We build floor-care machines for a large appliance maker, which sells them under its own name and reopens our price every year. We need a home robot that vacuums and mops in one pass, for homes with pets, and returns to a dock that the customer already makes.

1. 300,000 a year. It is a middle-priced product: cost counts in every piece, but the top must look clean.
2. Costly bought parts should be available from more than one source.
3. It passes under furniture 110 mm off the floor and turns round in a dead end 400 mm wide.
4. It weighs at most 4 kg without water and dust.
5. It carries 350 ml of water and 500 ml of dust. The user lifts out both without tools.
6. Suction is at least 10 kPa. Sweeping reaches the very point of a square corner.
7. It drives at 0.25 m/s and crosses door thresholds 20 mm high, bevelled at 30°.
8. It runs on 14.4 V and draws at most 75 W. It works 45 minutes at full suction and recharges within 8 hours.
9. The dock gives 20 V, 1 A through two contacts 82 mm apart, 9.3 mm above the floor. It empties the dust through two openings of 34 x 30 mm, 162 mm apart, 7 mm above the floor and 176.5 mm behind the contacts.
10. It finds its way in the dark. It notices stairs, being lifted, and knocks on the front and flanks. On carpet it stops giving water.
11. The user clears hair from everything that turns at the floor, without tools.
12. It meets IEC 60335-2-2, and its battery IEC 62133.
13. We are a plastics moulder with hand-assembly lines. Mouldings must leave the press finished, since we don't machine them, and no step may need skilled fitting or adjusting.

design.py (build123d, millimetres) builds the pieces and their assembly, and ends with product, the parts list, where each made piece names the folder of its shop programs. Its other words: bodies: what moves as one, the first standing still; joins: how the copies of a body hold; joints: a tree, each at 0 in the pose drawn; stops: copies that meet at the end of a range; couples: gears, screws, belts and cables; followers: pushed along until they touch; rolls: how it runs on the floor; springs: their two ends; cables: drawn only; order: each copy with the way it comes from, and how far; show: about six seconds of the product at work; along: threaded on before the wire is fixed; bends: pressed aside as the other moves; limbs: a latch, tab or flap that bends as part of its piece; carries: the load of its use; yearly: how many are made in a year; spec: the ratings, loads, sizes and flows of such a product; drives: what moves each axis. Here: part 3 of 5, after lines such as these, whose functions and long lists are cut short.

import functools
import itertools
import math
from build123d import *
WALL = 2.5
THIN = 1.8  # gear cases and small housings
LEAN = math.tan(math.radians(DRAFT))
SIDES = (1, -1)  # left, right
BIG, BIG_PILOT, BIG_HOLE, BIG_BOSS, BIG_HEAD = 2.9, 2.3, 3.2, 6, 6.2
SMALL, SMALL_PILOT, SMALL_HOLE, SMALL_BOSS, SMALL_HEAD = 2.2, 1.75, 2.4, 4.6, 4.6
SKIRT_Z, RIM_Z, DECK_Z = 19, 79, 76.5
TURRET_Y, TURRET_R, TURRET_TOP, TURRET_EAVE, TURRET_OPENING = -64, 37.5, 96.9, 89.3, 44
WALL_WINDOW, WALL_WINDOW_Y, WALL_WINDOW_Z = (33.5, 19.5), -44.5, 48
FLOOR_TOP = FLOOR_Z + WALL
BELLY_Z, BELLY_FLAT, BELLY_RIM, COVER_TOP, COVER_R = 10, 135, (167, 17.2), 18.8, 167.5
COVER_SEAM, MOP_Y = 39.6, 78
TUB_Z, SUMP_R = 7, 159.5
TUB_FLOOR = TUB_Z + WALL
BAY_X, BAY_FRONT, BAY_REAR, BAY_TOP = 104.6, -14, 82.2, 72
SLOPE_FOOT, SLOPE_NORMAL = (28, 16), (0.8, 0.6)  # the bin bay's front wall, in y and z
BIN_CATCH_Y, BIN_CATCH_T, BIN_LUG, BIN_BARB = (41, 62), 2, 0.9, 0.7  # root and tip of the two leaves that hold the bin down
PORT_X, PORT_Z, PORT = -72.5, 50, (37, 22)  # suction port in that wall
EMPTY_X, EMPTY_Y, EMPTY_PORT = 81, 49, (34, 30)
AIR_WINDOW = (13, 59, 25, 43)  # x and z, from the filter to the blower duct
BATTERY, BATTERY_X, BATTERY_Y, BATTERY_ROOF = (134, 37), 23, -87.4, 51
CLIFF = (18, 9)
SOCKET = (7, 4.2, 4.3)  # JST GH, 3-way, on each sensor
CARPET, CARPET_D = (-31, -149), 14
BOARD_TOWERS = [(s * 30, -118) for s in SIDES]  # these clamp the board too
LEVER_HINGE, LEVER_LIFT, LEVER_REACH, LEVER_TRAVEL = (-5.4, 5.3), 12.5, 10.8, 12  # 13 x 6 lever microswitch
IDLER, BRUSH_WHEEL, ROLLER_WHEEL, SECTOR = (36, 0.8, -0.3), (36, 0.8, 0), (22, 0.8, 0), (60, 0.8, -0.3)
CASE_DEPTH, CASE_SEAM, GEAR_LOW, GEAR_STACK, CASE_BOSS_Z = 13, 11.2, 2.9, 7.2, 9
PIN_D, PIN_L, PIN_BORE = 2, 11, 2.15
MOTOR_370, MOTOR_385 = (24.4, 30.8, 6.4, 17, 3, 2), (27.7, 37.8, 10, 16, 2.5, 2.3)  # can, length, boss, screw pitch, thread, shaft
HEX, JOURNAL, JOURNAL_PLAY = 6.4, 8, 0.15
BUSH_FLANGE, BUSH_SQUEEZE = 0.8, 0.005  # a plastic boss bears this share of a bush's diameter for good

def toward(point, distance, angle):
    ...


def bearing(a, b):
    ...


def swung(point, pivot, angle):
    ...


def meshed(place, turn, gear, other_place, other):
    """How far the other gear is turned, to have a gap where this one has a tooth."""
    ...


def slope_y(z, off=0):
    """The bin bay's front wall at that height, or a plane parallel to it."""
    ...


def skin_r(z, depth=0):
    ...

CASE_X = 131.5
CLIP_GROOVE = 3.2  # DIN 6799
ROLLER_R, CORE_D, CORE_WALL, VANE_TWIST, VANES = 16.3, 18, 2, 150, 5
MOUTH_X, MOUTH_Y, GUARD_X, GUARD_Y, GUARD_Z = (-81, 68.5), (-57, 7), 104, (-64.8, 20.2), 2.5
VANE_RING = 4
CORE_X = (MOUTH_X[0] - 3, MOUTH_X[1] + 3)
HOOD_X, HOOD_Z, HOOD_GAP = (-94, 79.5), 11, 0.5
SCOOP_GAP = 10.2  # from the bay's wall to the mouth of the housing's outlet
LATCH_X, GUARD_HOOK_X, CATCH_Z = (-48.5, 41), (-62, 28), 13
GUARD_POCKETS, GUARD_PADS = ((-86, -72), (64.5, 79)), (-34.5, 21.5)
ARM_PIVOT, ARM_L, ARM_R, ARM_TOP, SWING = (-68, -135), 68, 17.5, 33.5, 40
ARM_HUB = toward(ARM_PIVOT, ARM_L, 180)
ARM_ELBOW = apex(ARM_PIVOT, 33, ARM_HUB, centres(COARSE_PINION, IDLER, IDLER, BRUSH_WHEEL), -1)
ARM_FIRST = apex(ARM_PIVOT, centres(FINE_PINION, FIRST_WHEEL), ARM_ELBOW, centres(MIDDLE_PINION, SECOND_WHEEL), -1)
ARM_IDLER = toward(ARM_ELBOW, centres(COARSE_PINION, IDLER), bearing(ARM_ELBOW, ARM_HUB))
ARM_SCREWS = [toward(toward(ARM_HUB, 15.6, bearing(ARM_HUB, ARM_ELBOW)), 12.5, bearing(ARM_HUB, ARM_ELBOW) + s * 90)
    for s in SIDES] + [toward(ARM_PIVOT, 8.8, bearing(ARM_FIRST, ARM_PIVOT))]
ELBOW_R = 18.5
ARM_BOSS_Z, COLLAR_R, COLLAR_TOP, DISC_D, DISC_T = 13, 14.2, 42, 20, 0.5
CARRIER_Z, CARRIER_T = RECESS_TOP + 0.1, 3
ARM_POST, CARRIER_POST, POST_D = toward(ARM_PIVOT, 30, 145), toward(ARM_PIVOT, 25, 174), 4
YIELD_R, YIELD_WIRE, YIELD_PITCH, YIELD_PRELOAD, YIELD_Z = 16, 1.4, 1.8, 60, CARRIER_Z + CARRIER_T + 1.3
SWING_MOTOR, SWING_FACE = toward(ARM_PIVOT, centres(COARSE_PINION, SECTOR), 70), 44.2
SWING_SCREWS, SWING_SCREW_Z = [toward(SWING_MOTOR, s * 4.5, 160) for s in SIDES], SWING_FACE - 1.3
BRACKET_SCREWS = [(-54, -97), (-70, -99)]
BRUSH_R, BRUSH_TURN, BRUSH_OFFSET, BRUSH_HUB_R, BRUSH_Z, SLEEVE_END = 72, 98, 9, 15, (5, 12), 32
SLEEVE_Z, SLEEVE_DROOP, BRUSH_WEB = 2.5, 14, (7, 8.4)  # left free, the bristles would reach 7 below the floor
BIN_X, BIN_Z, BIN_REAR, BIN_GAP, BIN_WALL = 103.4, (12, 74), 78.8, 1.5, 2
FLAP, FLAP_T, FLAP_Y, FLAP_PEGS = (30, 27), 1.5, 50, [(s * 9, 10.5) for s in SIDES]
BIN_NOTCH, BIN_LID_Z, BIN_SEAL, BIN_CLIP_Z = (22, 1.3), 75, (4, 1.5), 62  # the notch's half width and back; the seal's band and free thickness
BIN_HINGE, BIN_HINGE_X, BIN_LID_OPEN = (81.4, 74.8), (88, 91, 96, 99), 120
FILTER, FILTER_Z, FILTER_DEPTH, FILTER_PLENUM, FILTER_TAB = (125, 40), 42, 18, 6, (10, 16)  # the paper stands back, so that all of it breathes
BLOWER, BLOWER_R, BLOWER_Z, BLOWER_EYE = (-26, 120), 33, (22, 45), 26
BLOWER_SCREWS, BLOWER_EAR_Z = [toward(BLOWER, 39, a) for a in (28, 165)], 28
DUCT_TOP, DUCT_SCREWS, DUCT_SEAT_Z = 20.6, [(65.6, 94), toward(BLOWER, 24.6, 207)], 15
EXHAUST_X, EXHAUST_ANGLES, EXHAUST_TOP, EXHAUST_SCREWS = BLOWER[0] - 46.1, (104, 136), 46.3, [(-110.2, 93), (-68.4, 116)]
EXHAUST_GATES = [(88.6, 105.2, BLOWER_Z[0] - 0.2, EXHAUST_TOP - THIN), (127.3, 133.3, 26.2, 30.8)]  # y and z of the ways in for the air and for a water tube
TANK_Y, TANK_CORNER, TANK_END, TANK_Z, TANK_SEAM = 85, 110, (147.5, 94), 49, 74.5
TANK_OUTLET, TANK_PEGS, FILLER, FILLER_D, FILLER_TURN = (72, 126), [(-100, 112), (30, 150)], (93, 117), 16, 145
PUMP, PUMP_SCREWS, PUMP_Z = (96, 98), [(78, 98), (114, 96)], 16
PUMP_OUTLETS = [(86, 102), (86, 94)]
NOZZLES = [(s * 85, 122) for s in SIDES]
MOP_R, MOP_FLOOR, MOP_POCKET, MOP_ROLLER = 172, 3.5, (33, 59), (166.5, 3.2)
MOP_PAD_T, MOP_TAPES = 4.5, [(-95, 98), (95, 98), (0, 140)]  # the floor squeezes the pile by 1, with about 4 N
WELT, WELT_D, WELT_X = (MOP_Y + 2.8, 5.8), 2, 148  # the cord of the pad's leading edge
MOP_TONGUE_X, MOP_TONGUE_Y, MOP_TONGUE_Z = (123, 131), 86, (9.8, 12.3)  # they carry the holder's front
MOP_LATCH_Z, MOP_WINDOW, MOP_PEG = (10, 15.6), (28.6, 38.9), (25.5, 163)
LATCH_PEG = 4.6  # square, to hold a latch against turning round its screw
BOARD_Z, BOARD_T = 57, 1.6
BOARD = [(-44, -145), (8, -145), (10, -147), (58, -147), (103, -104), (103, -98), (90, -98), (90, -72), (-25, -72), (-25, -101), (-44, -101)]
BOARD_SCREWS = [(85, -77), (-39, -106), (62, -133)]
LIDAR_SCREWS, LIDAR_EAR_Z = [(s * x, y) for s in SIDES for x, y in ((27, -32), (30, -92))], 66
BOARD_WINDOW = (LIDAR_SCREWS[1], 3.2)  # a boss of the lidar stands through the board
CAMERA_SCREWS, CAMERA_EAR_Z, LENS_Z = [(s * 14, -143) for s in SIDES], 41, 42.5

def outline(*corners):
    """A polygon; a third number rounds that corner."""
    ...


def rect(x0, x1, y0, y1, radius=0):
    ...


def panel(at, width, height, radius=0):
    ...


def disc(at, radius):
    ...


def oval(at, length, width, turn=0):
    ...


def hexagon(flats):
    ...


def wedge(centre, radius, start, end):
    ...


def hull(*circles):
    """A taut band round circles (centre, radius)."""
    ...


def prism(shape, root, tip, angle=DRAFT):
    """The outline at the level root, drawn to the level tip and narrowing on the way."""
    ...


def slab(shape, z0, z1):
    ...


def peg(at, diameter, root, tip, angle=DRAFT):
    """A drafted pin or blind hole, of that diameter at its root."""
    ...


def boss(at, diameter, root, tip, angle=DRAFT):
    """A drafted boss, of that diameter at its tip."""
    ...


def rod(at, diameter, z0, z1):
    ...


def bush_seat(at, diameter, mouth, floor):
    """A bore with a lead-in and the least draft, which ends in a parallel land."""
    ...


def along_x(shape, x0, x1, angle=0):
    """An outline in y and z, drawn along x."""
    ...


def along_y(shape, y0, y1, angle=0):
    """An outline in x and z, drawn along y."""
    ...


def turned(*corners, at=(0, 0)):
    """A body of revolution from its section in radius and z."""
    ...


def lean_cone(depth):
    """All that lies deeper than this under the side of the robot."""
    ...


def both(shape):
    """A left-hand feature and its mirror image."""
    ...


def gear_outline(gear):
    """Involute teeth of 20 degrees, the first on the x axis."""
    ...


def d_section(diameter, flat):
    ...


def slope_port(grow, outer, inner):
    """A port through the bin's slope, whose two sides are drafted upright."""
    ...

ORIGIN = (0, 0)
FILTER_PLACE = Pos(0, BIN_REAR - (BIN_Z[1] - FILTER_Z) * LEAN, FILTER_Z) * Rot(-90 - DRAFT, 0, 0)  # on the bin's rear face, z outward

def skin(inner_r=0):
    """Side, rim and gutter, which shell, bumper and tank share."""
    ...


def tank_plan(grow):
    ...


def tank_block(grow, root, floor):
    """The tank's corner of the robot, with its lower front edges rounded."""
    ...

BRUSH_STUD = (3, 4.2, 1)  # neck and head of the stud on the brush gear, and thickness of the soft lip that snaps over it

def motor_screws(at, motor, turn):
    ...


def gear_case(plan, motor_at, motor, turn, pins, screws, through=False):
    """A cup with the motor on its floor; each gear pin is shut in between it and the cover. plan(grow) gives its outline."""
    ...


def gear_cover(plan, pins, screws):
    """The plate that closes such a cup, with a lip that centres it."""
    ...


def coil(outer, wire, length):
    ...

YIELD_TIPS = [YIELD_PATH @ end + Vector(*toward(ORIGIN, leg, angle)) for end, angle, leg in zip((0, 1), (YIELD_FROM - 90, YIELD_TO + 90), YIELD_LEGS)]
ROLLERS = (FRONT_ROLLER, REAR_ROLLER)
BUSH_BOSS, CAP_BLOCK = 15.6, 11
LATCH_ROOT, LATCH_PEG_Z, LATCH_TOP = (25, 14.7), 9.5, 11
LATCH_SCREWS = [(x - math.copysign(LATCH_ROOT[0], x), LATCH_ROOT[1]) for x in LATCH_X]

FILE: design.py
def make_guard():
    front, rear = GUARD_Y
    floor, top = GUARD_Z + THIN, 14
    tray = lambda t: prism(rect(-GUARD_X + t, GUARD_X - t, front + t, rear - t, 6 - t), top,
        GUARD_Z + t) & along_x(outline((front - 6, 14 + 1.3 * t), (-57 + 0.4 * t, GUARD_Z + t), (30, GUARD_Z + t), (30, 20), (front - 6, 20)), -110, 110)
    hook = outline((-64, 9.5), (-62.7, 9.5), (-62.7, CATCH_Z + 0.05), (-61.6, CATCH_Z + 0.05), (-61.6, CATCH_Z + 0.5), (-63, CATCH_Z + 2.4),
        (-63.9, CATCH_Z + 2.4))
    with BuildPart() as guard:
        add(tray(0))
        add(tray(THIN), mode=Mode.SUBTRACT)
        # Lip for the blade, posts under the bearing caps and the housing, pegs for the latches, and two hooks at the front
        add([prism(rect(MOUTH_X[0] + 0.3, MOUTH_X[1] - 0.3, MOUTH_Y[1] - 1, MOUTH_Y[1] + 1.7), floor - 1, 8.6)]
            + [prism(panel((-91, y), 5, 2), floor - 1, z - CAP_BLOCK / 2) for y, z in ROLLERS])
        add([prism(panel((77.6, y), 3, 2), floor - 1, HOOD_Z) for y in (-54, 5)]
            + [prism(panel(at, LATCH_PEG, LATCH_PEG), floor - 1, LATCH_PEG_Z) for at in LATCH_SCREWS])
        add([peg(at, SMALL_PILOT, LATCH_PEG_Z, LATCH_PEG_Z - 5.6) for at in LATCH_SCREWS], mode=Mode.SUBTRACT)
        add([prism(panel((x, 12), 1.4, 2.1), floor - 1, CATCH_Z) for x in (-75, 30)])  # these bear on the housing's rear wall, and keep the hooks in
        add([along_x(hook, x - 4, x + 4) & prism(rect(x - 3, x + 3, -70, -55), 9, 16) for x in GUARD_HOOK_X])
        add(prism(rect(*MOUTH_X, *MOUTH_Y), GUARD_Z, 11), mode=Mode.SUBTRACT)
        add([slab(rect(x - 3.5, x + 3.5, MOUTH_Y[0] - 0.5, -53), GUARD_Z + 0.5, floor) for x in (-47, -17, 13, 44)])  # teeth that keep cords out
        add([prism(rect(*sorted((x - s * 7.5, x + s * 21)), 12.4, 25), GUARD_Z, top + 1) for x, s in zip(LATCH_X, (-1, 1))]  # a latch, and a finger beside it
            + [prism(rect(x - 3.4, x + 3.4, -62.8, -61.3), GUARD_Z, CATCH_Z + 0.05) for x in GUARD_HOOK_X], mode=Mode.SUBTRACT)
        # Two pockets in the rear edge, two hatched pads behind the blade, the waffle between the latches, and the grooves and the dish over the gears
        add([prism(rect(x0 - THIN, x1 + THIN, 12.2, rear - 1), floor - 1, 9.3) for x0, x1 in GUARD_POCKETS])
        add([prism(rect(x0, x1, 14, 25), GUARD_Z, 7.5) for x0, x1 in GUARD_POCKETS], mode=Mode.SUBTRACT)
        add([slab(panel((x, 10.5), 9, 5.6, 1), GUARD_Z - 0.4, GUARD_Z) for x in GUARD_PADS])
        add([slab(oval((x + dx, 10.5), 5, 0.7, 55), 0, GUARD_Z - 0.1) for x in GUARD_PADS for dx in (-2.4, -0.8, 0.8, 2.4)], mode=Mode.SUBTRACT)
        marks = [panel((x, y), 7, 2.2) for x in range(-31, 26, 8) for y in (15, 18)] + [rect(70.5, 82, -17, 3, 1) - oval((74.5, -7), 9, 3.4, 90), rect(89.5, 90.7, -52, 16)]
        marks += [outline((70.5, y), (102, y - 7), (102, y - 5.8), (70.5, y + 1.2)) for y in (-22, -26)]
        add([slab(mark, 0, GUARD_Z + 0.5) for mark in marks], mode=Mode.SUBTRACT)
    return guard.part


def make_guard_latch():
    """A ribbed finger pad on a leaf; the pad is at x = 0. Its outer end is raked, so that pinching the two pads draws their hooks back."""
    floor = GUARD_Z + THIN
    hook = outline((12.8, 5), (14.6, 5), (14.4, CATCH_Z + 3.2), (13.2, CATCH_Z + 3.2), (11.3, CATCH_Z + 0.5), (11.3, CATCH_Z + 0.05), (12.75, CATCH_Z + 0.05))
    with BuildPart() as latch:
        add([slab(outline((7, 12.8, 0.5), (7, 19, 0.5), (-10.5, 19, 0.5), (-10.5, 18), (-5.3, 12.8)), 3, 6), along_x(hook, -6, 6) & prism(rect(-5, 5, 10, 20), 5, 17)])
        add([prism(rect(4, LATCH_ROOT[0], 14.3, 15.6), floor + 0.2, LATCH_PEG_Z),
            prism(panel(LATCH_ROOT, LATCH_PEG + 2.6, LATCH_PEG + 2.3, 1), floor + 0.2, LATCH_TOP)])
        add([prism(panel(LATCH_ROOT, LATCH_PEG + 0.1, LATCH_PEG + 0.1), floor - 1, LATCH_PEG_Z), rod(LATCH_ROOT, SMALL_HOLE, LATCH_PEG_Z, LATCH_TOP)],
            mode=Mode.SUBTRACT)
        add([slab(rect(-4, 5.5, y, y + 1), 3, 3.5) for y in (14, 16.6)], mode=Mode.SUBTRACT)
    return latch.part


def make_left_guard_latch():
    return mirror(make_guard_latch(), Plane.YZ)


BLADE = (MOUTH_X[1] - MOUTH_X[0] - 1, 7, 1)


def make_blade():
    with BuildPart() as blade:
        with BuildSketch():
            RectangleRounded(*BLADE[:2], 0.5)
        extrude(amount=BLADE[2])
    return blade.part


CORE_L = CORE_X[1] - CORE_X[0]
PLUG_FLANGE = (22, 1.5)  # keeps hair from the bearings


def make_roller_core():
    return coil(CORE_D, CORE_WALL, CORE_L)


def twisted(section, hand, overlap=0):
    """A section, wound along the open length of the core."""
    start = VANE_RING - overlap
    return Pos(0, 0, start) * Solid.extrude_linear_with_rotation(section.face(), (0, 0, 0), (0, 0, CORE_L - 2 * start), hand * VANE_TWIST)


def vanes(hand, count):
    """Vanes on the core, held together by a ring at each end. A missing one leaves room for bristles."""
    r = CORE_D / 2
    section = outline((r - 1.5, -2), (r + 0.5, -2), (r + 1.6, -0.8), (ROLLER_R, -0.45), (ROLLER_R, 0.45), (r + 1.6, 0.8), (r + 0.5, 2), (r - 1.5, 2))
    with BuildPart() as part:
        add([rod(ORIGIN, CORE_D + 4, z, z + VANE_RING) for z in (0, CORE_L - VANE_RING)]
            + [twisted(Rot(0, 0, 360 * k / VANES) * section, hand, 0.2) for k in range(count)])
        add(rod(ORIGIN, CORE_D, 0, CORE_L), mode=Mode.SUBTRACT)
    return part.part


def make_front_vanes():
    return vanes(1, VANES)


def make_rear_vanes():
    return vanes(-1, VANES - 1)


def roller_plug():
    bore = CORE_D - 2 * CORE_WALL
    return rod(ORIGIN, PLUG_FLANGE[0], 0, PLUG_FLANGE[1]) + peg(ORIGIN, bore - 0.1, 0, -11)


def make_drive_plug():
    with BuildPart() as plug:
        add(roller_plug())
        add([prism(hexagon(HEX + 0.3), PLUG_FLANGE[1], -9), prism(hexagon(HEX + 1.6), PLUG_FLANGE[1], -0.5, 20)], mode=Mode.SUBTRACT)  # 6.5 of the hexagon drives; its play lets the roller tilt out
    return plug.part


def make_idle_plug():
    with BuildPart() as plug:
        add(roller_plug())
        add([rod(ORIGIN, 2.97, -5, PLUG_FLANGE[1]), prism(disc(ORIGIN, 5.3) - disc(ORIGIN, 3.2), -11, -0.5), rod(ORIGIN, 7, -11, -6.8)], mode=Mode.SUBTRACT)  # the pin is shut in between this floor and the bearing cap
    return plug.part


def make_bearing_cap():
    with BuildPart() as cap:
        add([rod(ORIGIN, PLUG_FLANGE[0], 0, PLUG_FLANGE[1]), prism(panel(ORIGIN, CAP_BLOCK + 0.1, CAP_BLOCK + 0.1, 2), PLUG_FLANGE[1], 8)])
        add(prism(panel(ORIGIN, CAP_BLOCK + 4, 2.4), PLUG_FLANGE[1], CORE_X[0] - HOOD_X[0] - 4.3))  # these ears keep the roller on its hexagon
        add([rod(ORIGIN, 7.6, 0, 1.5), rod(ORIGIN, 6.97, 1.5, 4.5), rod(ORIGIN, 5.4, 4.5, 6)], mode=Mode.SUBTRACT)  # seat of a 683 bearing
        add(rod(ORIGIN, 2.4, 6, 8), mode=Mode.SUBTRACT)  # a punch drives the pin into its plug through this, so that the balls take no load
    return cap.part


def make_bellows():
    """On the suction port, in silicone of 30 Shore A: a flange with a lip for the bin, a neck that snaps into the wall, two thin folds, and a spigot in the housing's outlet."""

    def skin_of(levels):
        return Solid.make_loft([Pos(0, 0, z) * panel(ORIGIN, PORT[0] + 2 * grow, PORT[1] + 2 * grow, corner).wire() for z, grow, corner in levels], ruled=True)

    flange, lip, spigot = 1, BIN_GAP + 0.45, -SCOOP_GAP - 4
    folds = lambda less: [(z, grow - less, grow - less + 5) for z, grow in ((-9, 1.4), (-7.3, 3.7), (-5.6, 1.4), (-3.4, 4.3))]
    with BuildPart() as bellows:
        add([skin_of([(spigot, -0.3, 1.2), (-SCOOP_GAP, -0.1, 1.2)]), skin_of([(-SCOOP_GAP, 1.2, 2.5), *folds(0), (-2.6, 3.55, 8.55), (0, 3.55, 8.55)])])
        add([slab(panel(ORIGIN, PORT[0] + 15, PORT[1] + 14, 11), 0, flange), skin_of([(flange, 3.3, 8.3), (lip, 4.1, 9.1)])])
        add(skin_of([(spigot, -1.1, 0.4), (-9.5, -0.8, 0.6), *folds(0.95), (-2.6, 2.6, 7.6), (flange, 2.3, 7.3), (lip, 3.2, 8.2)]), mode=Mode.SUBTRACT)
        dimples = [(x, s * (PORT[1] / 2 + 5.2)) for x in (-15, -5, 5, 15) for s in SIDES] + [(s * (PORT[0] / 2 + 5.5), y) for y in (-7, 0, 7) for s in SIDES]
        add([rod(at, 2, 0, flange) for at in dimples], mode=Mode.SUBTRACT)
    return bellows.part


# Side brush arm. Its halves are drawn upside down, as gear cases: their y is the robot's -y.


def flipped(point):
    return point[0], -point[1]


ARM_MOTOR_TURN = bearing(flipped(ARM_PIVOT), flipped(ARM_FIRST)) + 90
ARM_PINS = [flipped(p) for p in (ARM_FIRST, ARM_ELBOW, ARM_IDLER)]


def arm_nose(grow):
    return hull((flipped(ARM_HUB), ARM_R + grow), (flipped(ARM_ELBOW), ELBOW_R + grow))


def arm_plan(grow):
    elbow, first, pivot = map(flipped, (ARM_ELBOW, ARM_FIRST, ARM_PIVOT))
    return arm_nose(grow) + hull((elbow, ELBOW_R + grow), (first, 14.8 + grow), (pivot, COLLAR_R + 0.1 + grow))


def make_arm_top():
    hub, pivot = flipped(ARM_HUB), flipped(ARM_PIVOT)
    with BuildPart() as arm:
        add(gear_case(arm_plan, pivot, MOTOR_370, ARM_MOTOR_TURN, ARM_PINS, [flipped(p) for p in ARM_SCREWS]))
        add(slab(rect(-170, -100, 80, 170), 0, 3) - prism(arm_nose(0.1), 3, 0, 35), mode=Mode.SUBTRACT)  # bevel
        add([prism(disc(pivot, COLLAR_R - 0.03) - disc(pivot, MOTOR_370[0] / 2 + 0.1), 0, ARM_TOP - COLLAR_TOP),
            peg(flipped(ARM_POST), POST_D + 0.05, 0, ARM_TOP - YIELD_Z - 3.5)])
        add([rod(hub, 8, 1, GEAR_LOW - 0.1), rod(hub, 4, 1, GEAR_LOW + 2.8)])  # the brush gear runs on this stub
        add(rod(hub, DISC_D + 0.2, 0, DISC_T), mode=Mode.SUBTRACT)
    return arm.part


def make_arm_bottom():
    hub, end = flipped(ARM_HUB), ARM_TOP - ARM_BOSS_Z
    with BuildPart() as arm:
        add(gear_cover(arm_plan, ARM_PINS, [flipped(p) for p in ARM_SCREWS]))
        add([peg(hub, 2 * ARM_R - 0.4, CASE_DEPTH, end), peg(flipped(ARM_PIVOT), 6.1, CASE_DEPTH, CASE_DEPTH + 4.5)])
        add([prism(disc(hub, ARM_R - 3.1) - disc(hub, 7.9), CASE_SEAM, end - THIN), rod(hub, 17, CASE_SEAM, 11.5 + BUSH_FLANGE)], mode=Mode.SUBTRACT)
        add([*bush_seat(hub, 12, 11.5 + BUSH_FLANGE, end - 0.9), boss(hub, JOURNAL + 0.6, CASE_SEAM, end, 3), peg(flipped(ARM_PIVOT), 2.6, CASE_SEAM, CASE_DEPTH + 2.8)],
            mode=Mode.SUBTRACT)
    return arm.part


def make_arm_disc():
    with BuildPart() as part:
        with BuildSketch():
            Circle(DISC_D / 2)
        extrude(amount=DISC_T)
    return part.part


def make_arm_pad():
    """A ribbed buffer on the arm's tip, facing -y."""
    r = ARM_R - 0.24
    shell = lambda t: slab(disc(ORIGIN, r + t) - disc(ORIGIN, r), -5, 5)
    with BuildPart() as pad:
        add(along_y(panel(ORIGIN, 22, 6, 2), -10, -25) & shell(1.4))
        grooves = [along_y(oval((x, 0), 5, 0.8, 50), -10, -25) for x in (1.8 * k for k in range(-4, 5))]
        add([groove - rod(ORIGIN, 2 * r + 2, -6, 6) for groove in grooves], mode=Mode.SUBTRACT)
    return pad.part


def make_carrier():
    """It turns on the arm's collar: a finger pushes the arm in, a torsion spring pushes it out."""
    post, finger = (CARRIER_POST[0] - ARM_PIVOT[0], CARRIER_POST[1] - ARM_PIVOT[1]), bearing(ARM_PIVOT,
        ARM_POST) + math.degrees(math.asin(POST_D / 2 / math.dist(ARM_POST, ARM_PIVOT)))
    with BuildPart() as carrier:
        with BuildSketch():
            add(gear_outline(SECTOR) & wedge(ORIGIN, 30, 57, 123))
            add([disc(ORIGIN, COLLAR_R + 2.4), wedge(ORIGIN, 33, finger, finger + 8), hull((post, 2.6), (toward(ORIGIN, 24, finger + 8), 2.8), (ORIGIN, 14))])
            Circle(COLLAR_R + 0.08, mode=Mode.SUBTRACT)
        extrude(amount=CARRIER_T)
        add(peg(post, POST_D, CARRIER_T, YIELD_Z + YIELD_TIPS[1].Z + 3.5 - CARRIER_Z))
    return carrier.part


def make_swing_bracket():
    under, finger = SWING_FACE - 1.7, toward(ARM_PIVOT, 20.3, 70)
    with BuildPart() as bracket:
        add(slab(hull((SWING_MOTOR, 7.6), (finger, 2.4), *[(at, 3.4) for at in BRACKET_SCREWS]), under, SWING_FACE))
        add(rod(finger, 3.6, CARRIER_Z + CARRIER_T + 0.3, under))  # keeps the carrier down
        holes = [(SWING_MOTOR, 4.2), *[(at, 1.8) for at in SWING_SCREWS], *[(at, SMALL_HOLE) for at in BRACKET_SCREWS]]  # face of the N20 gear motor
        add([rod(at, d, under, SWING_FACE) for at, d in holes] + [rod(at, 3.4, under, SWING_SCREW_Z) for at in SWING_SCREWS], mode=Mode.SUBTRACT)
    return bracket.part


TUFT_ROOT = (3, 1.4)


def sleeve_z(x):
    """The height of a sleeve's axis."""
    return SLEEVE_Z + (SLEEVE_END - x) * math.tan(math.radians(SLEEVE_DROOP))


def make_brush_core():
    """The rigid middle of the side brush: it takes the hexagon, and the soft hub keys through its web."""
    high = BRUSH_Z[1]
    with BuildPart() as core:
        add([slab(disc(ORIGIN, 11), *BRUSH_WEB), peg(ORIGIN, 11.4, BRUSH_WEB[1], high)])
        add([prism(Rot(0, 0, 30) * hexagon(HEX + 0.1), high, BRUSH_WEB[1]), rod(ORIGIN, 5.8, *BRUSH_WEB)], mode=Mode.SUBTRACT)  # the lip gives way into this hole
        with PolarLocations(8.2, 6):
            Hole(1.2)
    return core.part


def make_brush_hub():
    low, high = BRUSH_Z
    side = outline((4, 8), (15, 8, 4), (22.5, sleeve_z(22.5) - 1.7, 7), (SLEEVE_END, SLEEVE_Z - 1.6), (SLEEVE_END, SLEEVE_Z + 1.6),
        (24, sleeve_z(24) + 1.7, 6), (16.5, 11.2, 7), (4, 11.2))
    arm = along_y(side, 0, 20) & prism(rect(0, 40, BRUSH_OFFSET - 2.4, BRUSH_OFFSET + 2.4), 0, high)
    with BuildPart() as hub:
        add(turned((0, low), (8, low), (BRUSH_HUB_R - 0.6, low + 1.2, 2), (BRUSH_HUB_R, 8), (BRUSH_HUB_R - 0.1, high), (0, high)))
        add([Rot(0, 0, a) * arm for a in (0, 120, 240)])
        neck, head, lip = BRUSH_STUD
        add([peg(ORIGIN, 2 * BRUSH_HUB_R - 5.2, high, BRUSH_WEB[1]), rod(ORIGIN, 8.4, BRUSH_WEB[0], high), rod(ORIGIN, neck, low, high),
            rod(ORIGIN, head + 1.8, low, BRUSH_WEB[0] - lip)], mode=Mode.SUBTRACT)  # this leaves the lip that snaps over the gear's stud
        add([make_brush_core()] + [Rot(0, 0, a) * make_tuft() for a in (0, 120, 240)], mode=Mode.SUBTRACT)
    return hub.part


FELT = (12, JOURNAL - 0.3, 1)


def make_felt_washer():
    return coil(FELT[0] + 3, (FELT[0] + 3 - FELT[1]) / 2, FELT[2])


# Bin, filter and blower duct


def bin_body(t, top):
    low, lip = BIN_Z[0] + t, BAY_FRONT + 1.5 + t
    side = outline((slope_y(low, BIN_GAP + t), low), (90, low), (90, top), (lip - 0.05, top),
        (lip, SLOPE_FOOT[1] + (BIN_GAP + t - SLOPE_NORMAL[0] * (lip - SLOPE_FOOT[0])) / SLOPE_NORMAL[1]))
    half, back = (size + t + (BIN_Z[1] - 45) * LEAN for size in BIN_NOTCH)
    return (prism(rect(-BIN_X + t, BIN_X - t, -30, BIN_REAR - t, 4 - t), BIN_Z[1], low) & along_x(side, -110, 110)) - prism(rect(-half, half, -30, back), 45, top)


def bin_plan(t):
    """The bin's rim, this far in."""
    front, corner = BAY_FRONT + 1.5 + t, max(4 - t, 0.5)
    half = [(BIN_NOTCH[0] + t, BIN_NOTCH[1] + t), (BIN_NOTCH[0] + t, front), (BIN_X - t, front), (BIN_X - t, BIN_REAR - t, corner)]
    return outline(*half, *[(-x, *rest) for x, *rest in half[::-1]])


def bin_pins(diameter):
    """The holes of the two hinges."""
    return both(along_x(disc(BIN_HINGE, diameter / 2), BIN_HINGE_X[0], 140))


def filter_window():
    """The filter's window, and the dish under its tab."""
    dish = slab(panel((FILTER[0] / 2 + 13, 0), 14, FILTER_TAB[1] + 2, 3), -0.7, 60)
    return FILTER_PLACE * (prism(panel(ORIGIN, FILTER[0] + 1.5, FILTER[1] + 1.5, 3.7), 60, -BIN_WALL - 0.5) + dish)


def make_bin():
    floor = BIN_Z[0] + BIN_WALL
    with BuildPart() as part:
        add(bin_body(0, BIN_Z[1] + 1))
        add(bin_body(BIN_WALL, BIN_Z[1] + 1), mode=Mode.SUBTRACT)
        lug = outline((BIN_X - 0.5, BIN_Z[1]), (BIN_X + BIN_LUG, BIN_Z[1]), (BIN_X + BIN_LUG, BIN_Z[1] - 1), (BIN_X - 0.5, BIN_Z[1] - 3.5))
        add(both(along_y(lug, BIN_CATCH_Y[1] - 6, BIN_CATCH_Y[1] - 0.5)))  # the shell's barbs bear on these
        add([rod((s * EMPTY_X + x, FLAP_Y + y), 3, BIN_Z[0] - 2, BIN_Z[0]) for s in SIDES for x, y in FLAP_PEGS])  # the flaps lie outside: the blower sucks them shut, the dock open
        add([slab(panel((s * EMPTY_X, FLAP_Y - 2), FLAP[0] - 6, 16, 2), BIN_Z[0], floor) for s in SIDES], mode=Mode.SUBTRACT)
        # The ledge for the lid's clip, and the lugs of its hinges
        add(prism(rect(-7, 7, 0, BIN_NOTCH[1] + 1), BIN_Z[1], BIN_CLIP_Z))
        y, z = BIN_HINGE
        eye = disc(BIN_HINGE, 2.3) + outline((BIN_REAR - 1, 69), (BIN_REAR - 0.2, 69), (y + 2.2, z - 1), (y + 2.3, z), (y - 2.3, z), (y - 2.35, BIN_Z[1]), (BIN_REAR - 1, BIN_Z[1]))
        add([lug for x0, x1 in (BIN_HINGE_X[:2], BIN_HINGE_X[2:]) for lug in both(along_x(eye, x0 - 1, x1 + 1) & prism(rect(x0, x1, 70, 90), 79, 68))])
        add([slope_port(0, 0, BIN_GAP + BIN_WALL + 0.5), filter_window(), *bin_pins(PIN_D - 0.02)], mode=Mode.SUBTRACT)
    return part.part


def make_bin_lid():
    under, top, (y, z) = BIN_LID_Z, BIN_LID_Z + BIN_WALL, BIN_HINGE
    nose = swung((BIN_REAR, z - 2.5), BIN_HINGE, BIN_LID_OPEN)  # it stops the open lid on the bin's wall
    knuckle = outline((y - 4, top), (y + 1.1, top), nose, (y + 0.7, z - 2.1), (y - 1.2, z - 2), (y - 2.3, under), (y - 4, under))
    foot, crest = BIN_CLIP_Z - 2.5, BIN_CLIP_Z - 0.05
    clip = outline((-1.5, under), (-0.35, under), (-0.2, crest), (0.8, crest), (0.8, crest - 0.5), (-0.4, foot), (-3.6, foot), (-3.6, foot + 1.2), (-1.67, foot + 1.2))
    with BuildPart() as lid:
        add([slab(bin_plan(0) + rect(-9, 9, -1.5, 3), under, top), slab(bin_plan(BIN_SEAL[0] + 0.3) - bin_plan(BIN_SEAL[0] + 1.7), under - 3, under)])
        add(prism(panel((0, 63), 46, 18, 5), under, under - 10))
        guide = wedge((22, 42), 35.7, -80, 0) - disc((22, 42), 34.3) + rect(56.3, 57.7, 42, 71.5) + [rect(x, 96, y - 0.7, y + 0.7) for x, y in ((60, 22), (60, 48))]
        add(slab(guide, under - 3, under))  # ribs that lead the air round to the filter
        add([prism(panel((0, 63), 42, 14, 3), top, under - 8), slab(rect(-6.3, 6.3, -0.35, 1.1), under, top)], mode=Mode.SUBTRACT)  # finger well; the clip's barb is formed through the slot
        add(along_x(clip, -7, 7) & prism(rect(-6, 6, -10, 10), under, foot))
        add(both(along_x(knuckle, *BIN_HINGE_X[1:3]) & prism(rect(BIN_HINGE_X[1] + 0.25, BIN_HINGE_X[2] - 0.25, 70, 90), top, 70)))
        add(bin_pins(PIN_BORE), mode=Mode.SUBTRACT)
    return lid.part


def make_bin_seal():
    with BuildPart() as seal:
        extrude(bin_plan(0) - bin_plan(BIN_SEAL[0]), BIN_SEAL[1], (0, 0, 1))
    return seal.part


def make_flap():
    with BuildPart() as flap:
        with BuildSketch():
            RectangleRounded(FLAP[0], FLAP[1] + 3, 2)
            with Locations(*[(x, y - 1.5) for x, y in FLAP_PEGS]):
                Circle(1.55, mode=Mode.SUBTRACT)
        extrude(amount=FLAP_T)
    return flap.part


INLET_FLAP = (PORT[0] + 6, PORT[1] + 10)


def make_inlet_flap():
    with BuildPart() as flap:
        with BuildSketch():
            RectangleRounded(*INLET_FLAP, 4)
        extrude(amount=0.5)
    return flap.part


FILTER_BARB = (20, 0.6, BIN_WALL + 0.4)  # length, height, and depth of its crest under the flange


def make_filter_frame():
    (width, height), (length, high, crest) = FILTER, FILTER_BARB
    barb = outline((height / 2 - 0.5, -BIN_WALL + 0.1), (height / 2, -BIN_WALL + 0.1), (height / 2 + high, -crest), (height / 2 - 0.5, -crest - 4))
    with BuildPart() as frame:
        add([prism(panel(ORIGIN, width, height, 3), 0, -FILTER_DEPTH), slab(panel(ORIGIN, width + 8, height + 8, 5), 0, 1.4)])
        add([Rot(0, 0, a) * along_x(barb, -length / 2, length / 2) for a in (0, 180)])  # the long walls give way as these pass the bin's wall
        end, (reach, wide) = width / 2 + 4, FILTER_TAB
        add([slab(rect(end - 1, end + 2, -wide / 2, wide / 2), 0, 1.4), slab(rect(end + 0.2, end + reach, -wide / 2, wide / 2, 1), 1.4, 2.6)])  # pull tab
        add([prism(panel(ORIGIN, width - 3.4, height - 3.4, 0.4), -FILTER_DEPTH, -FILTER_PLENUM - 0.6),
            prism(panel(ORIGIN, width - 3.2, height - 3.2, 1), 1.4, 1.4 - FILTER_PLENUM)], mode=Mode.SUBTRACT)
        with BuildSketch(Plane.XY.offset(-FILTER_PLENUM - 1)):
            with GridLocations((width - 2.4) / 3, (height - 2.4) / 2, 3, 2):
                Rectangle((width - 2.4) / 3 - 2, (height - 2.4) / 2 - 2)
        extrude(amount=3, mode=Mode.SUBTRACT)
    return frame.part


# Foam seals: outside, width of the band, corner, free thickness; for the round one of the blower: outside, bore, free thickness
FILTER_SEAL, PORT_SEAL, BLOWER_SEAL = ((FILTER[0] + 8, FILTER[1] + 8), 4.5, 5, 3), ((EMPTY_PORT[0] + 8, EMPTY_PORT[1] + 12), 4, 5, 3.5), (40, BLOWER_EYE + 2, 2)
MUFFLER = (159.5, 167.5, 104.9, 135.1, 10)  # radii, angles, thickness; it stands off the grille, so that all of it breathes


def foam_frame(size, band, corner, thickness):
    with BuildPart() as seal:
        with BuildSketch():
            RectangleRounded(*size, corner)
            RectangleRounded(size[0] - 2 * band, size[1] - 2 * band, 1, mode=Mode.SUBTRACT)
        extrude(amount=thickness)
    return seal.part


def make_filter_seal():
    return foam_frame(*FILTER_SEAL)


def make_port_seal():
    return foam_frame(*PORT_SEAL)


def make_blower_seal():
    return coil(BLOWER_SEAL[0], (BLOWER_SEAL[0] - BLOWER_SEAL[1]) / 2, BLOWER_SEAL[2])


def make_muffler():
    inner, outer, start, end, thickness = MUFFLER
    with BuildPart() as foam:
        extrude(wedge(ORIGIN, outer, 90 - (end - start) / 2, 90 + (end - start) / 2) - disc(ORIGIN, inner), thickness)
    return foam.part

def make_blower_duct():
    x0, x1, _, z1 = AIR_WINDOW
    tunnel = lambda t: hull((BLOWER, 21 - t), ((x0 + 3, 92), 4 - t), ((x1 - 6, 92), 4 - t), ((x1 - 6, 102), 4 - t))
    hood = lambda t: rect(x0 - 3.3 + t, x1 + 3.3 - t, 75, 107.3 - t, 4 - t)
    with BuildPart() as duct:
        add([prism(tunnel(0), TUB_FLOOR, DUCT_TOP), prism(hood(0), TUB_FLOOR, z1 + 3)] + [boss(at, 8.4, TUB_FLOOR, DUCT_SEAT_Z + THIN) for at in DUCT_SCREWS])
        add([prism(tunnel(THIN), TUB_FLOOR, DUCT_TOP - THIN), prism(hood(THIN), TUB_FLOOR, z1 + 1.2)]
            + [boss(at, SMALL_BOSS + 0.4, TUB_FLOOR, DUCT_SEAT_Z) for at in DUCT_SCREWS], mode=Mode.SUBTRACT)
        wall = lambda z: TANK_Y - 1 + (BAY_TOP + 1 - z) * LEAN + 0.02
        add(along_x(outline((70, 0), (wall(0), 0), (wall(50), 50), (70, 50)), 0, 70), mode=Mode.SUBTRACT)  # it lies against the bay's rear wall
        add([rod(BLOWER, BLOWER_EYE + 2, DUCT_TOP - THIN, DUCT_TOP)] + [rod(at, SMALL_HOLE, DUCT_SEAT_Z, DUCT_TOP) for at in DUCT_SCREWS], mode=Mode.SUBTRACT)
    return duct.part


def make_exhaust_duct():
    """A hood that stands on the sump's floor, and leads the air from the blower's outlet through the muffler to the grille."""
    near, far = EXHAUST_ANGLES
    plan = outline((EXHAUST_X, 86.4), (EXHAUST_X, 135.5), toward(ORIGIN, 158, near), toward(ORIGIN, 190, near), toward(ORIGIN, 190, far), toward(ORIGIN, 160, far), (-103, 86.4))
    with BuildSketch() as room:
        add(plan)
        offset(amount=-THIN, kind=Kind.INTERSECTION)
    with BuildPart() as duct:
        add([prism(plan & disc(ORIGIN, skin_r(EXHAUST_TOP, WALL) - 0.2), TUB_FLOOR, EXHAUST_TOP)] + [boss(at, 8.4, TUB_FLOOR, DUCT_SEAT_Z + THIN) for at in EXHAUST_SCREWS])
        over_floor = disc(ORIGIN, 190) - disc(ORIGIN, 156.8) + rect(-51, -20, 140, 170)
        add([prism(room.sketch, TUB_FLOOR, EXHAUST_TOP - THIN), prism(over_floor, TUB_FLOOR - 1, FLOOR_TOP + 0.05)], mode=Mode.SUBTRACT)
        add([prism(rect(EXHAUST_X - 4, EXHAUST_X + 1, y0 - 0.2, y1 + 0.2), TUB_FLOOR, top) for y0, y1, _, top in EXHAUST_GATES], mode=Mode.SUBTRACT)
        add([boss(at, SMALL_BOSS + 0.4, TUB_FLOOR, DUCT_SEAT_Z) for at in EXHAUST_SCREWS] + [rod(at, SMALL_HOLE, DUCT_SEAT_Z, DUCT_TOP) for at in EXHAUST_SCREWS],
            mode=Mode.SUBTRACT)
    return duct.part


# Water tank and mop


def tank_body(t, floor):
    return tank_block(-0.3 - t, RIM_Z + 1, floor) & prism(disc(ORIGIN, skin_r(TANK_SEAM, t)), TANK_SEAM, floor - 1)


def tank_grip():
    return [along_y(panel((0, 62.5 + 2 * k), 22, 1), 150, 220) - lean_cone(0.7) for k in range(5)]


def make_tank():
    with BuildPart() as tank:
        add(tank_body(0, TANK_Z))
        add(tank_body(WALL, TANK_Z + WALL), mode=Mode.SUBTRACT)
        add([prism(panel((x, 125), 1.6, 44), TANK_Z + 1, TANK_SEAM) for x in (-45, 45)])  # baffles that carry the top
        add([rod(at, 5, TANK_Z - 2.5, TANK_Z) for at in TANK_PEGS] + [peg(TANK_OUTLET, 7, TANK_Z, TANK_Z - 7)])
        add([rod(TANK_OUTLET, 3.5, TANK_Z + 1, TANK_Z + WALL), peg(TANK_OUTLET, 4.7, TANK_Z - 7, TANK_Z + 1)]
            + [rod(at, 2.4, TANK_Z - 0.4, TANK_Z + WALL) for at in TANK_PEGS] + tank_grip(), mode=Mode.SUBTRACT)
    return tank.part


def make_tank_top():
    inside = lambda t: disc(ORIGIN, skin_r(TANK_SEAM, t)) & tank_plan(-0.4 - t)
    with BuildPart() as top:
        add(skin() & prism(tank_plan(-0.36), TANK_SEAM, RIM_Z + 1))
        add([slab(inside(WALL + 0.1) - inside(WALL + 1.4), TANK_SEAM - 1.5, TANK_SEAM), rod(FILLER, FILLER_D + 3.6, TANK_SEAM - 1, TANK_SEAM)])  # the step that locates it for welding
        add(rod(FILLER, FILLER_D, TANK_SEAM - 2, DECK_Z), mode=Mode.SUBTRACT)
    return top.part


def make_fill_plug():
    with BuildPart() as plug:
        add([slab(oval(ORIGIN, 46, 24), 0, 1.6), peg(ORIGIN, FILLER_D + 0.6, 0, -4.5)])
        add([peg(ORIGIN, FILLER_D - 4, -4.5, 0), rod(ORIGIN, 1.4, 0, 1.6), slab(disc(ORIGIN, 10) - disc(ORIGIN, 9), 1.2, 1.6)], mode=Mode.SUBTRACT)  # the small hole vents the tank
    return plug.part


TAPE = (40, 16, 0.4)
MOP_ROLLER_SEAT = (9.2, 7.6)
MOP_WEB = (MOP_LATCH_Z[0] + 2, MOP_LATCH_Z[1] - 2)  # the web of a latch, which its screw clamps


def make_mop_holder():
    floor, top = MOP_FLOOR + 2, COVER_TOP - 0.1
    pocket = lambda grow: rect(MOP_POCKET[0] - grow, MOP_POCKET[1] + grow, 140, 180) - disc(ORIGIN, SUMP_R + 2.4 - grow)
    at, roller_top = (0, MOP_ROLLER[0]), MOP_ROLLER[1] + 5
    with BuildPart() as holder:
        add(prism(disc(ORIGIN, MOP_R) & rect(-180, 180, MOP_Y, 180), top, MOP_FLOOR))
        add(prism(disc(ORIGIN, MOP_R - 2) - both(pocket(THIN - 0.2)), top, floor), mode=Mode.SUBTRACT)
        add(both(prism(pocket(0), top, floor)) + both(prism(rect(MOP_POCKET[0] + 0.6, 39.4, 150, 164), top, MOP_LATCH_Z[0] - 0.3)), mode=Mode.SUBTRACT)
        # The groove into which the pad's welt slides from the side, and the two tongues, which are formed through windows in the floor
        y, z = WELT
        add([prism(rect(-180, 180, 70, y + 2), top + 1, floor), prism(rect(-180, 180, y - 1.2, y + 1.2), floor, z - WELT_D / 2 - 0.1, 5)], mode=Mode.SUBTRACT)
        add(slab(rect(-WELT_X, WELT_X, MOP_Y + 0.15, y - 1.2), floor, z + 0.4))
        (x0, x1), (z0, z1) = MOP_TONGUE_X, MOP_TONGUE_Z
        add(both(prism(rect(x0 - 0.3, x1 + 0.3, MOP_TONGUE_Y - 0.3, 130) & disc(ORIGIN, MOP_R - 1.9), MOP_FLOOR, z0)), mode=Mode.SUBTRACT)
        tongue = outline((MOP_TONGUE_Y, z0 + 1), (MOP_TONGUE_Y + 3, z0), (130, z0), (130, z1), (MOP_TONGUE_Y + 1, z1))
        add(both(along_x(tongue, x0, x1) & rod(ORIGIN, 2 * MOP_R - 2, 0, top)))
        # Pegs for the latches, the roller's seat, and ribs that bear on the tub
        add(both(prism(panel(MOP_PEG, LATCH_PEG + 0.1, LATCH_PEG + 0.1), floor, MOP_WEB[0])))
        add([prism(rect(-6.2, 6.2, at[1] - 5.4, MOP_R - 1), floor, roller_top + THIN)]
            + [slab(rect(x - 0.7, x + 0.7, MOP_Y + 6, math.sqrt(150**2 - x**2)), floor, TUB_Z) for x in (-110, -60, -20, 20, 60, 110)])
        holes = [prism(panel(at, *MOP_ROLLER_SEAT), MOP_FLOOR, roller_top),
            *both(peg(MOP_PEG, SMALL_PILOT, MOP_WEB[0], MOP_WEB[0] - 5.6))] + [rod(n, 6, MOP_FLOOR, floor) for n in NOZZLES]
        add(holes + [slab(panel(t, TAPE[0] + 1, TAPE[1] + 1), MOP_FLOOR, MOP_FLOOR + TAPE[2]) for t in MOP_TAPES], mode=Mode.SUBTRACT)
    return holder.part


def make_mop_latch():
    """A hairpin: one leg is fixed, the other has the barb and the finger tab. It lies either way up."""
    half, turn = (MOP_LATCH_Z[1] - MOP_LATCH_Z[0]) / 2, (33.75, 147)
    with BuildPart() as latch:
        with BuildSketch(Plane.XY.offset(-half)):
            add([(disc(turn, 4.75) - disc(turn, 3.25)) & rect(20, 50, 130, turn[1]), rect(29, 30.5, turn[1], 163), rect(37, 38.5, turn[1], 163)])
            add([rect(MOP_PEG[0] - 3.7, 30.5, MOP_PEG[1] - 3.6, MOP_PEG[1] + 3.6, 1), rect(37, 45, 159.5, 165, 1),
                outline((38, 148), (38.5, 148), (39.7, 151.3), (39.7, 151.95), (38, 152.3))])
            add(disc(MOP_PEG, SMALL_HOLE / 2), mode=Mode.SUBTRACT)
        extrude(amount=2 * half)
        add([slab(panel(MOP_PEG, LATCH_PEG + 0.1, LATCH_PEG + 0.1), s * half, s * (MOP_WEB[1] - MOP_WEB[0]) / 2) for s in SIDES], mode=Mode.SUBTRACT)
    return latch.part


def make_mop_pad():
    notch_y = MOP_ROLLER[0] - 7
    with BuildPart() as pad:
        with BuildSketch() as plan:
            add(disc(ORIGIN, MOP_R - 1) & rect(-180, 180, MOP_Y - 1, 180))
            fillet(plan.vertices().group_by(Axis.Y)[0], 4)
            add(outline((-15, 174), (-7, notch_y, 6), (7, notch_y, 6), (15, 174)), mode=Mode.SUBTRACT)
        extrude(amount=MOP_PAD_T)
    return pad.part


def make_mop_welt():
    """A corded tape, sewn along the pad's leading edge: it wraps the holder's front and lies in its groove."""
    (y, z), front, top = WELT, MOP_Y - 0.5, WELT[1] + WELT_D / 2
    section = disc(WELT, WELT_D / 2) + outline((y, top), (front, top), (front, MOP_FLOOR - 0.5), (y + 3, MOP_FLOOR - 0.5), (y + 3, MOP_FLOOR), (front + 0.5, MOP_FLOOR),
        (front + 0.5, top - 0.5), (y, top - 0.5))
    return along_x(section, -WELT_X, WELT_X)


def make_main_board():
    with BuildPart() as board:
        with BuildSketch():
            add(outline(*[(x, y, 1.5) for x, y in BOARD]))
            with Locations(*BOARD_SCREWS):
                Circle(1.2, mode=Mode.SUBTRACT)
            with Locations(*BOARD_TOWERS):
                Circle(1.6, mode=Mode.SUBTRACT)
            add(disc(*BOARD_WINDOW), mode=Mode.SUBTRACT)
        extrude(amount=BOARD_T)
    return board.part


# Bought parts


def pan_screw(d, length, head, high, point):
    with BuildPart() as screw:
        add(turned((0, -length), (0.1 * d if point else 0.38 * d, -length), (d / 2, (0.8 if point else 0.12) * d - length), (d / 2, 0), (head / 2, 0),
            (head / 2, 0.55 * high), (0.33 * head, high), (0, high)))
        add(slab(panel(ORIGIN, 0.55 * head, 0.14 * head) + panel(ORIGIN, 0.14 * head, 0.55 * head), 0.45 * high, high), mode=Mode.SUBTRACT)
    return screw.part


def dowel(d, length):
    with BuildPart() as pin:
        Cylinder(d / 2, length, align=(Align.CENTER, Align.CENTER, Align.MIN))
        chamfer(pin.edges().filter_by(GeomType.CIRCLE), d / 10)
    return pin.part


def make_caster_axle():
    with BuildPart() as pin:
        add([dowel(3, 28), rod(ORIGIN, 3.05, 25.4, 27.7)])
    return pin.part


def bush(bore, outer, length, flange=0):
    with BuildPart() as part:
        add(coil(outer, (outer - bore) / 2, length))
        chamfer(part.edges().filter_by(GeomType.CIRCLE), 0.25)
        if flange:
            add(slab(disc(ORIGIN, flange / 2) - disc(ORIGIN, outer / 2 - 0.5), length - BUSH_FLANGE, length))
    return part.part


def make_e_clip():
    with BuildPart() as clip:
        extrude(disc(ORIGIN, 3.5) - disc(ORIGIN, CLIP_GROOVE / 2) - outline((0, 1.35), (2, 1.35), (4, 2), (4, -2), (2, -1.35), (0, -1.35)), 0.6)
    return clip.part


def motor_can(motor, encoder=False):
    """Its face lies on z = 0 and the can below."""
    can, length, boss_d, _, thread, shaft = motor
    with BuildPart() as part:
        add(turned((0, -length), (can / 2 - 0.5, -length), (can / 2 - 0.5, 4 - length), (can / 2, 4 - length), (can / 2, 0, 0.9), (boss_d / 2, 0),
            (boss_d / 2, 1.7), (0, 1.7)))
        add([slab(panel((s * can / 3, 0), 0.5, 2.6), -length - 3, -length) for s in SIDES] + [rod(ORIGIN, 7, -length - 2, -length)])
        if encoder:
            add([rod(ORIGIN, 22, -length - 3.2, -length - 2), rod(ORIGIN, 12, -length - 5.2, -length - 3),
                slab(panel((8.7, 0), 3.6, 9), -length - 6, -length - 3)])  # board, magnet and socket
        add([rod(ORIGIN, shaft + 0.04, -length - 6, 2)] + [rod(at, thread, -4, 0) for at in motor_screws(ORIGIN, motor, 0)], mode=Mode.SUBTRACT)
    return part.part


def motor_shaft(motor, reach):
    """Its rear end lies free, and is backed up while the pinion is pressed on."""
    return Pos(0, 0, -motor[1] - 2) * dowel(motor[5], motor[1] + 2 + reach)


def make_swing_motor():
    with BuildPart() as motor:
        add([slab(panel(ORIGIN, 12, 10), -9, 0), slab(disc(ORIGIN, 6) & panel(ORIGIN, 12, 10), -24, -9), rod(ORIGIN, 4, 0, 0.8)]
            + [slab(panel((s * 4, 0), 0.4, 1.5), -27, -24) for s in SIDES])
        add([rod(ORIGIN, 3.04, -4, 1)] + [rod((s * 4.5, 0), 1.6, -2.3, 0) for s in SIDES], mode=Mode.SUBTRACT)
    return motor.part


def make_swing_shaft():
    with BuildPart() as shaft:
        add([rod(ORIGIN, 3, -3.8, 2), slab(d_section(3, 1), 2, 10)])
    return shaft.part


def make_switch():
    with BuildPart() as case:
        add([slab(rect(-6.4, 6.4, -1.5, 5, 0.4), 0, 5.8)] + [slab(rect(x - 0.25, x + 0.25, -5, -1), 2.3, 3.5) for x in (-5.08, 0, 5.08)])
        add([rod((s * 3.25, 0), 2, 0, 5.8) for s in SIDES] + [rod(LEVER_HINGE, 1.3, 1.2, 4.6)], mode=Mode.SUBTRACT)
    return case.part


def make_switch_lever():
    with BuildPart() as lever:
        add(slab(disc(ORIGIN, 0.6) + rect(0, LEVER_REACH, -0.15, 0.15), 1.3, 4.5))
    return lever.part


def make_battery():
    length, side = BATTERY
    with BuildPart() as pack:
        add(along_x(panel(ORIGIN, side, side, 9), -length / 2, length / 2))
        add(along_x(rect(-16.6, -9.6, -4, 4, 1), length / 2, length / 2 + 6))  # its socket, which faces up
    return pack.part


BATTERY_PAD = (100, 20, 3)


def make_battery_pad():
    with BuildPart() as pad:
        with BuildSketch():
            RectangleRounded(*BATTERY_PAD[:2], 2)
        extrude(amount=BATTERY_PAD[2])
    return pad.part


def make_lidar_base():
    with BuildPart() as base:
        add([rod((0, TURRET_Y), 70, 62.5, 72), rod((0, TURRET_Y), 20, 72, 79)])
        add([slab(hull((at, 3.8), (toward(at, 10, bearing(at, (0, TURRET_Y))), 5)), LIDAR_EAR_Z, LIDAR_EAR_Z + THIN) for at in LIDAR_SCREWS])
        add([rod(at, SMALL_HOLE, LIDAR_EAR_Z, 70) for at in LIDAR_SCREWS], mode=Mode.SUBTRACT)
    return base.part


def make_lidar_head():
    with BuildPart() as head:
        add(turned((10.05, 72.2), (33, 72.2), (33, 93.5, 2), (0, 93.5), (0, 79.2), (10.05, 79.2)))
        for x in (-10, 10):  # laser and receiver
            add(along_y(disc((x, 85), 4.5), -27, -40), mode=Mode.SUBTRACT)
            add(along_y(disc((x, 85), 3), -26, -28.5))
    return head.part


def make_camera():
    with BuildPart() as camera:
        add([along_y(rect(-31, 31, 35.5, 65, 3), -160, -148), along_y(panel((0, LENS_Z), 36, 14, 3), -162.4, -160),
            along_y(disc((0, LENS_Z), 6.2), -163.8, -162)])
        add([slab(hull((at, 3.4), ((at[0], -149), 3.5)), CAMERA_EAR_Z, CAMERA_EAR_Z + THIN) for at in CAMERA_SCREWS])
        add([along_y(disc((0, LENS_Z), 4.4), -164, -163.2), along_y(disc((0, LENS_Z), 2), -164, -162.4), along_y(panel((0, 58), 12, 5, 1), -161, -159)],
            mode=Mode.SUBTRACT)
        add([rod(at, SMALL_HOLE, CAMERA_EAR_Z, 45) for at in CAMERA_SCREWS], mode=Mode.SUBTRACT)
    return camera.part


def socket(at=ORIGIN, z=0, turn=0):
    """A keyed socket that opens upward."""
    length, width, height = SOCKET
    return Pos(*at, z) * Rot(0, 0, turn) * (slab(panel(ORIGIN, length, width), -0.5, height) - slab(panel((0, 0.3), length - 2.4, width - 1.8), height - 2.5, height))


def make_cliff_sensor():
    with BuildPart() as sensor:
        add([slab(oval(ORIGIN, CLIFF[0] + 0.04, CLIFF[1] + 0.04), -7.3, 0), slab(oval(ORIGIN, CLIFF[0] + 2.4, CLIFF[1] + 2.4), -3.9, -3), socket()])  # the bottom cover traps its collar; behind the wheels it rests on the chassis
        add([slab(panel((s * 3.2, 0), 5, 5.4, 1.2), -7.3, -6.3) for s in SIDES], mode=Mode.SUBTRACT)
    return sensor.part


def make_carpet_sensor():
    r = CARPET_D / 2 + 0.04
    return turned((0, -7.5), (5.6, -7.5), (5.6, -8), (r, -8), (r, -5.3), (r + 1.2, -5.3), (r + 1.2, -4.1), (r, -4.1), (r, 0), (0, 0)) + socket()  # the bottom cover traps its collar


WALL_SOCKET = (-162.4, WALL_WINDOW_Y, WALL_WINDOW_Z + 6.5)


def make_wall_sensor():
    with BuildPart() as sensor:
        add(along_x(panel((WALL_WINDOW_Y, WALL_WINDOW_Z), 26, 13, 3), -150, -190) & lean_cone(WALL + 1.25))
        add(lean_cone(9), mode=Mode.SUBTRACT)
        add(socket(WALL_SOCKET[:2], WALL_SOCKET[2], 105))
    return sensor.part


def make_speaker():
    return turned((0, -5), (6.75, -5), (6.75, -3.2), (11, -3.2), (14, -0.8), (14, 0), (12, 0), (4, -1.6), (0, -0.8))


def make_blower():
    """Its housing, about its own axis: the eye is below and the outlet points to -x."""
    height = BLOWER_Z[1] - BLOWER_Z[0]
    volute = lambda t: disc(ORIGIN, BLOWER_R - t) + rect(-46 - t, 0, t - BLOWER_R + 0.5, -14 - t)
    ears = [(x - BLOWER[0], y - BLOWER[1]) for x, y in BLOWER_SCREWS]
    with BuildPart() as blower:
        add([slab(volute(0), 0, height)]
            + [slab(hull((at, 4), (toward(at, 8, bearing(at, ORIGIN)), 5)), BLOWER_EAR_Z - BLOWER_Z[0], BLOWER_EAR_Z - BLOWER_Z[0] + 2) for at in ears])
        add([slab(volute(1.5), 1.5, height - 1.5), rod(ORIGIN, BLOWER_EYE, 0, 2)] + [rod(at, BIG_HOLE, 0, height) for at in ears], mode=Mode.SUBTRACT)
        add(rod(ORIGIN, 30, 11.2, height - 1))  # the brushless motor
        add(rod(ORIGIN, 4.04, 11, 20), mode=Mode.SUBTRACT)
    return blower.part


def make_impeller():
    with BuildPart() as impeller:
        add([rod(ORIGIN, 52, 9.6, 11), rod(ORIGIN, 4, 11, 19.8)]
            + [Rot(0, 0, 40 * k) * Pos(11, 0) * Rot(0, 0, 50) * slab(rect(0, 17, -0.5, 0.5), 2.2, 9.6) for k in range(9)])
    return impeller.part


def make_pump():
    with BuildPart() as pump:
        add([slab(panel(PUMP, 26, 20, 5), PUMP_Z, PUMP_Z + 10), rod(PUMP, 16, PUMP_Z + 10, 42),
            slab(hull(*[(at, 3.4) for at in PUMP_SCREWS]), PUMP_Z, PUMP_Z + THIN)])
        add([along_y(disc((PUMP[0], PUMP_Z + 5), 1.1), PUMP[1], PUMP[1] + 14)] + [rod(at, 2.2, PUMP_Z + 5, PUMP_Z + 14) for at in PUMP_OUTLETS]
            + [slab(panel((PUMP[0], PUMP[1] + s * 4), 1.5, 0.4), 42, 44) for s in SIDES])
        add([rod(at, SMALL_HOLE, PUMP_Z, PUMP_Z + THIN) for at in PUMP_SCREWS], mode=Mode.SUBTRACT)
    return pump.part


def make_tank_seat():
    """A grommet that grips the tank's spigot, with a bead that holds it in the shell and a nipple for the pump's tube."""
    return turned((3.6, 0), (5.48, 0), (5.39, -9), (2.98, -9), (2.98, -10.8), (3.7, -10.8), (2.6, -12), (1.1, -12), (1.1, -15), (0.7, -15), (0.7, -7.2),
        (3.2, -7.2), (3.2, -0.7))


def make_tank_valve():
    """A slit valve: it holds the water while the tank is carried, and the pump sucks it open."""
    return turned((1.1, 0.8), (3.5, 0.8), (3.5, 0), (1.85, 0), (1.85, -1.5), (2.2, -1.5), (1.5, -4), (0.1, -4), (0.1, -3.6), (1.1, -3.6))


def make_tuft():
    tip, spread, strands = math.sqrt(BRUSH_R**2 - BRUSH_OFFSET**2), 9, 7
    root, half, neck = SLEEVE_END - 5, TUFT_ROOT[0] / 2, SLEEVE_END + 1
    step = 2 * spread / strands
    fan = [p for k in range(strands)
        for p in [(tip, -spread + k * step + 0.15), (tip, -spread + (k + 1) * step - 0.15), (neck + 14, (-spread + (k + 1) * step) * 0.38)]][:-1]
    plan = outline((root, -half), (neck, -half), (neck + 14, -spread * 0.38), *fan, (neck + 14, spread * 0.38), (neck, half), (root, half))
    lie = [(x, sleeve_z(x), TUFT_ROOT[1] / 2) for x in (root, neck)] + [(neck + 4, 1.4, 0.7), (neck + 9, 0.8, 0.7), (neck + 14, 0.6, 0.6), (tip, 0.5, 0.5)]
    with BuildPart() as tuft:
        add(Pos(0, BRUSH_OFFSET) * slab(plan, -1, 6) & along_y(outline(*[(x, z - t) for x, z, t in lie], *[(x, z + t) for x, z, t in lie[::-1]]), -10, 30))
    return tuft.part


def make_bristle_strip():
    r, count = CORE_D / 2, 30
    with BuildPart() as strip:
        add(twisted(rect(r - 1, r + 1.6, -1.9, 1.9) - disc(ORIGIN, r), -1))
        for k in range(count):
            share = (k + 0.5) / count
            add(Pos(0, 0, VANE_RING + share * (CORE_L - 2 * VANE_RING)) * Rot(0, 0, -share * VANE_TWIST) * along_x(panel(ORIGIN, 2.2, 3), r + 1,
                ROLLER_R - 0.3, -3))
    return strip.part


def make_filter_media():
    width, height, pleats = FILTER[0] - 3.8, FILTER[1] - 3.7, 30
    zigzag = [(width * (k / pleats / 2 - 0.5), -0.6 - 9.4 * (k % 2)) for k in range(2 * pleats + 1)]
    with BuildPart() as media:
        add(along_y(outline(*zigzag, *[(x, z - 1.8) for x, z in zigzag[::-1]]), -height / 2, height / 2))
    return media.part


def make_mop_roller_frame():
    with BuildPart() as frame:
        add(slab(panel(ORIGIN, MOP_ROLLER_SEAT[0] - 0.2, MOP_ROLLER_SEAT[1] - 0.2), -1.4, 5))
        add([slab(panel(ORIGIN, 5.4, 6.4), -2, 3.4), along_x(disc(ORIGIN, 0.8), -4, 4)], mode=Mode.SUBTRACT)
    return frame.part


def make_mop_roller():
    with BuildPart() as roller:
        add([along_x(disc(ORIGIN, 3), -2.5, 2.5), along_x(disc(ORIGIN, 0.75), -3.9, 3.9)])
    return roller.part


def make_tape():
    return slab(panel(ORIGIN, *TAPE[:2]), 0, TAPE[2])


# Places

OVER = Rot(180, 0, 0)
WHEEL_BOXES = [(Plane.YZ.offset(s * CASE_X).location, s) for s in SIDES]  # a gear case: its frame and its hand
ROLLER_BOX = (Plane.YZ.offset(HOOD_X[1]).location, 1)
ARM_BOX = (Pos(0, 0, ARM_TOP) * OVER, 1)
GEAR_HIGH = GEAR_LOW + GEAR_STACK


def seat(box, at=ORIGIN, level=0, turn=0, over=False):
    """A place in a gear case: the point, the level from the motor's face, the turn, and whether the piece lies the other way up."""
    frame, hand = box
    return frame * Pos(*at, hand * level) * Rot(0, 0, turn) * Rot(180 * (over != (hand < 0)), 0, 0)


def phases(turn, *meshes):
    """The turn of each gear of a train, from its output back. A mesh: place and teeth of one gear, then of the next."""
    return list(itertools.accumulate(meshes, lambda t, m: meshed(m[0], t, *m[1:]), initial=turn))


HUB, ELBOW, FIRST, IDLE, MOTOR = map(flipped, (ARM_HUB, ARM_ELBOW, ARM_FIRST, ARM_IDLER, ARM_PIVOT))
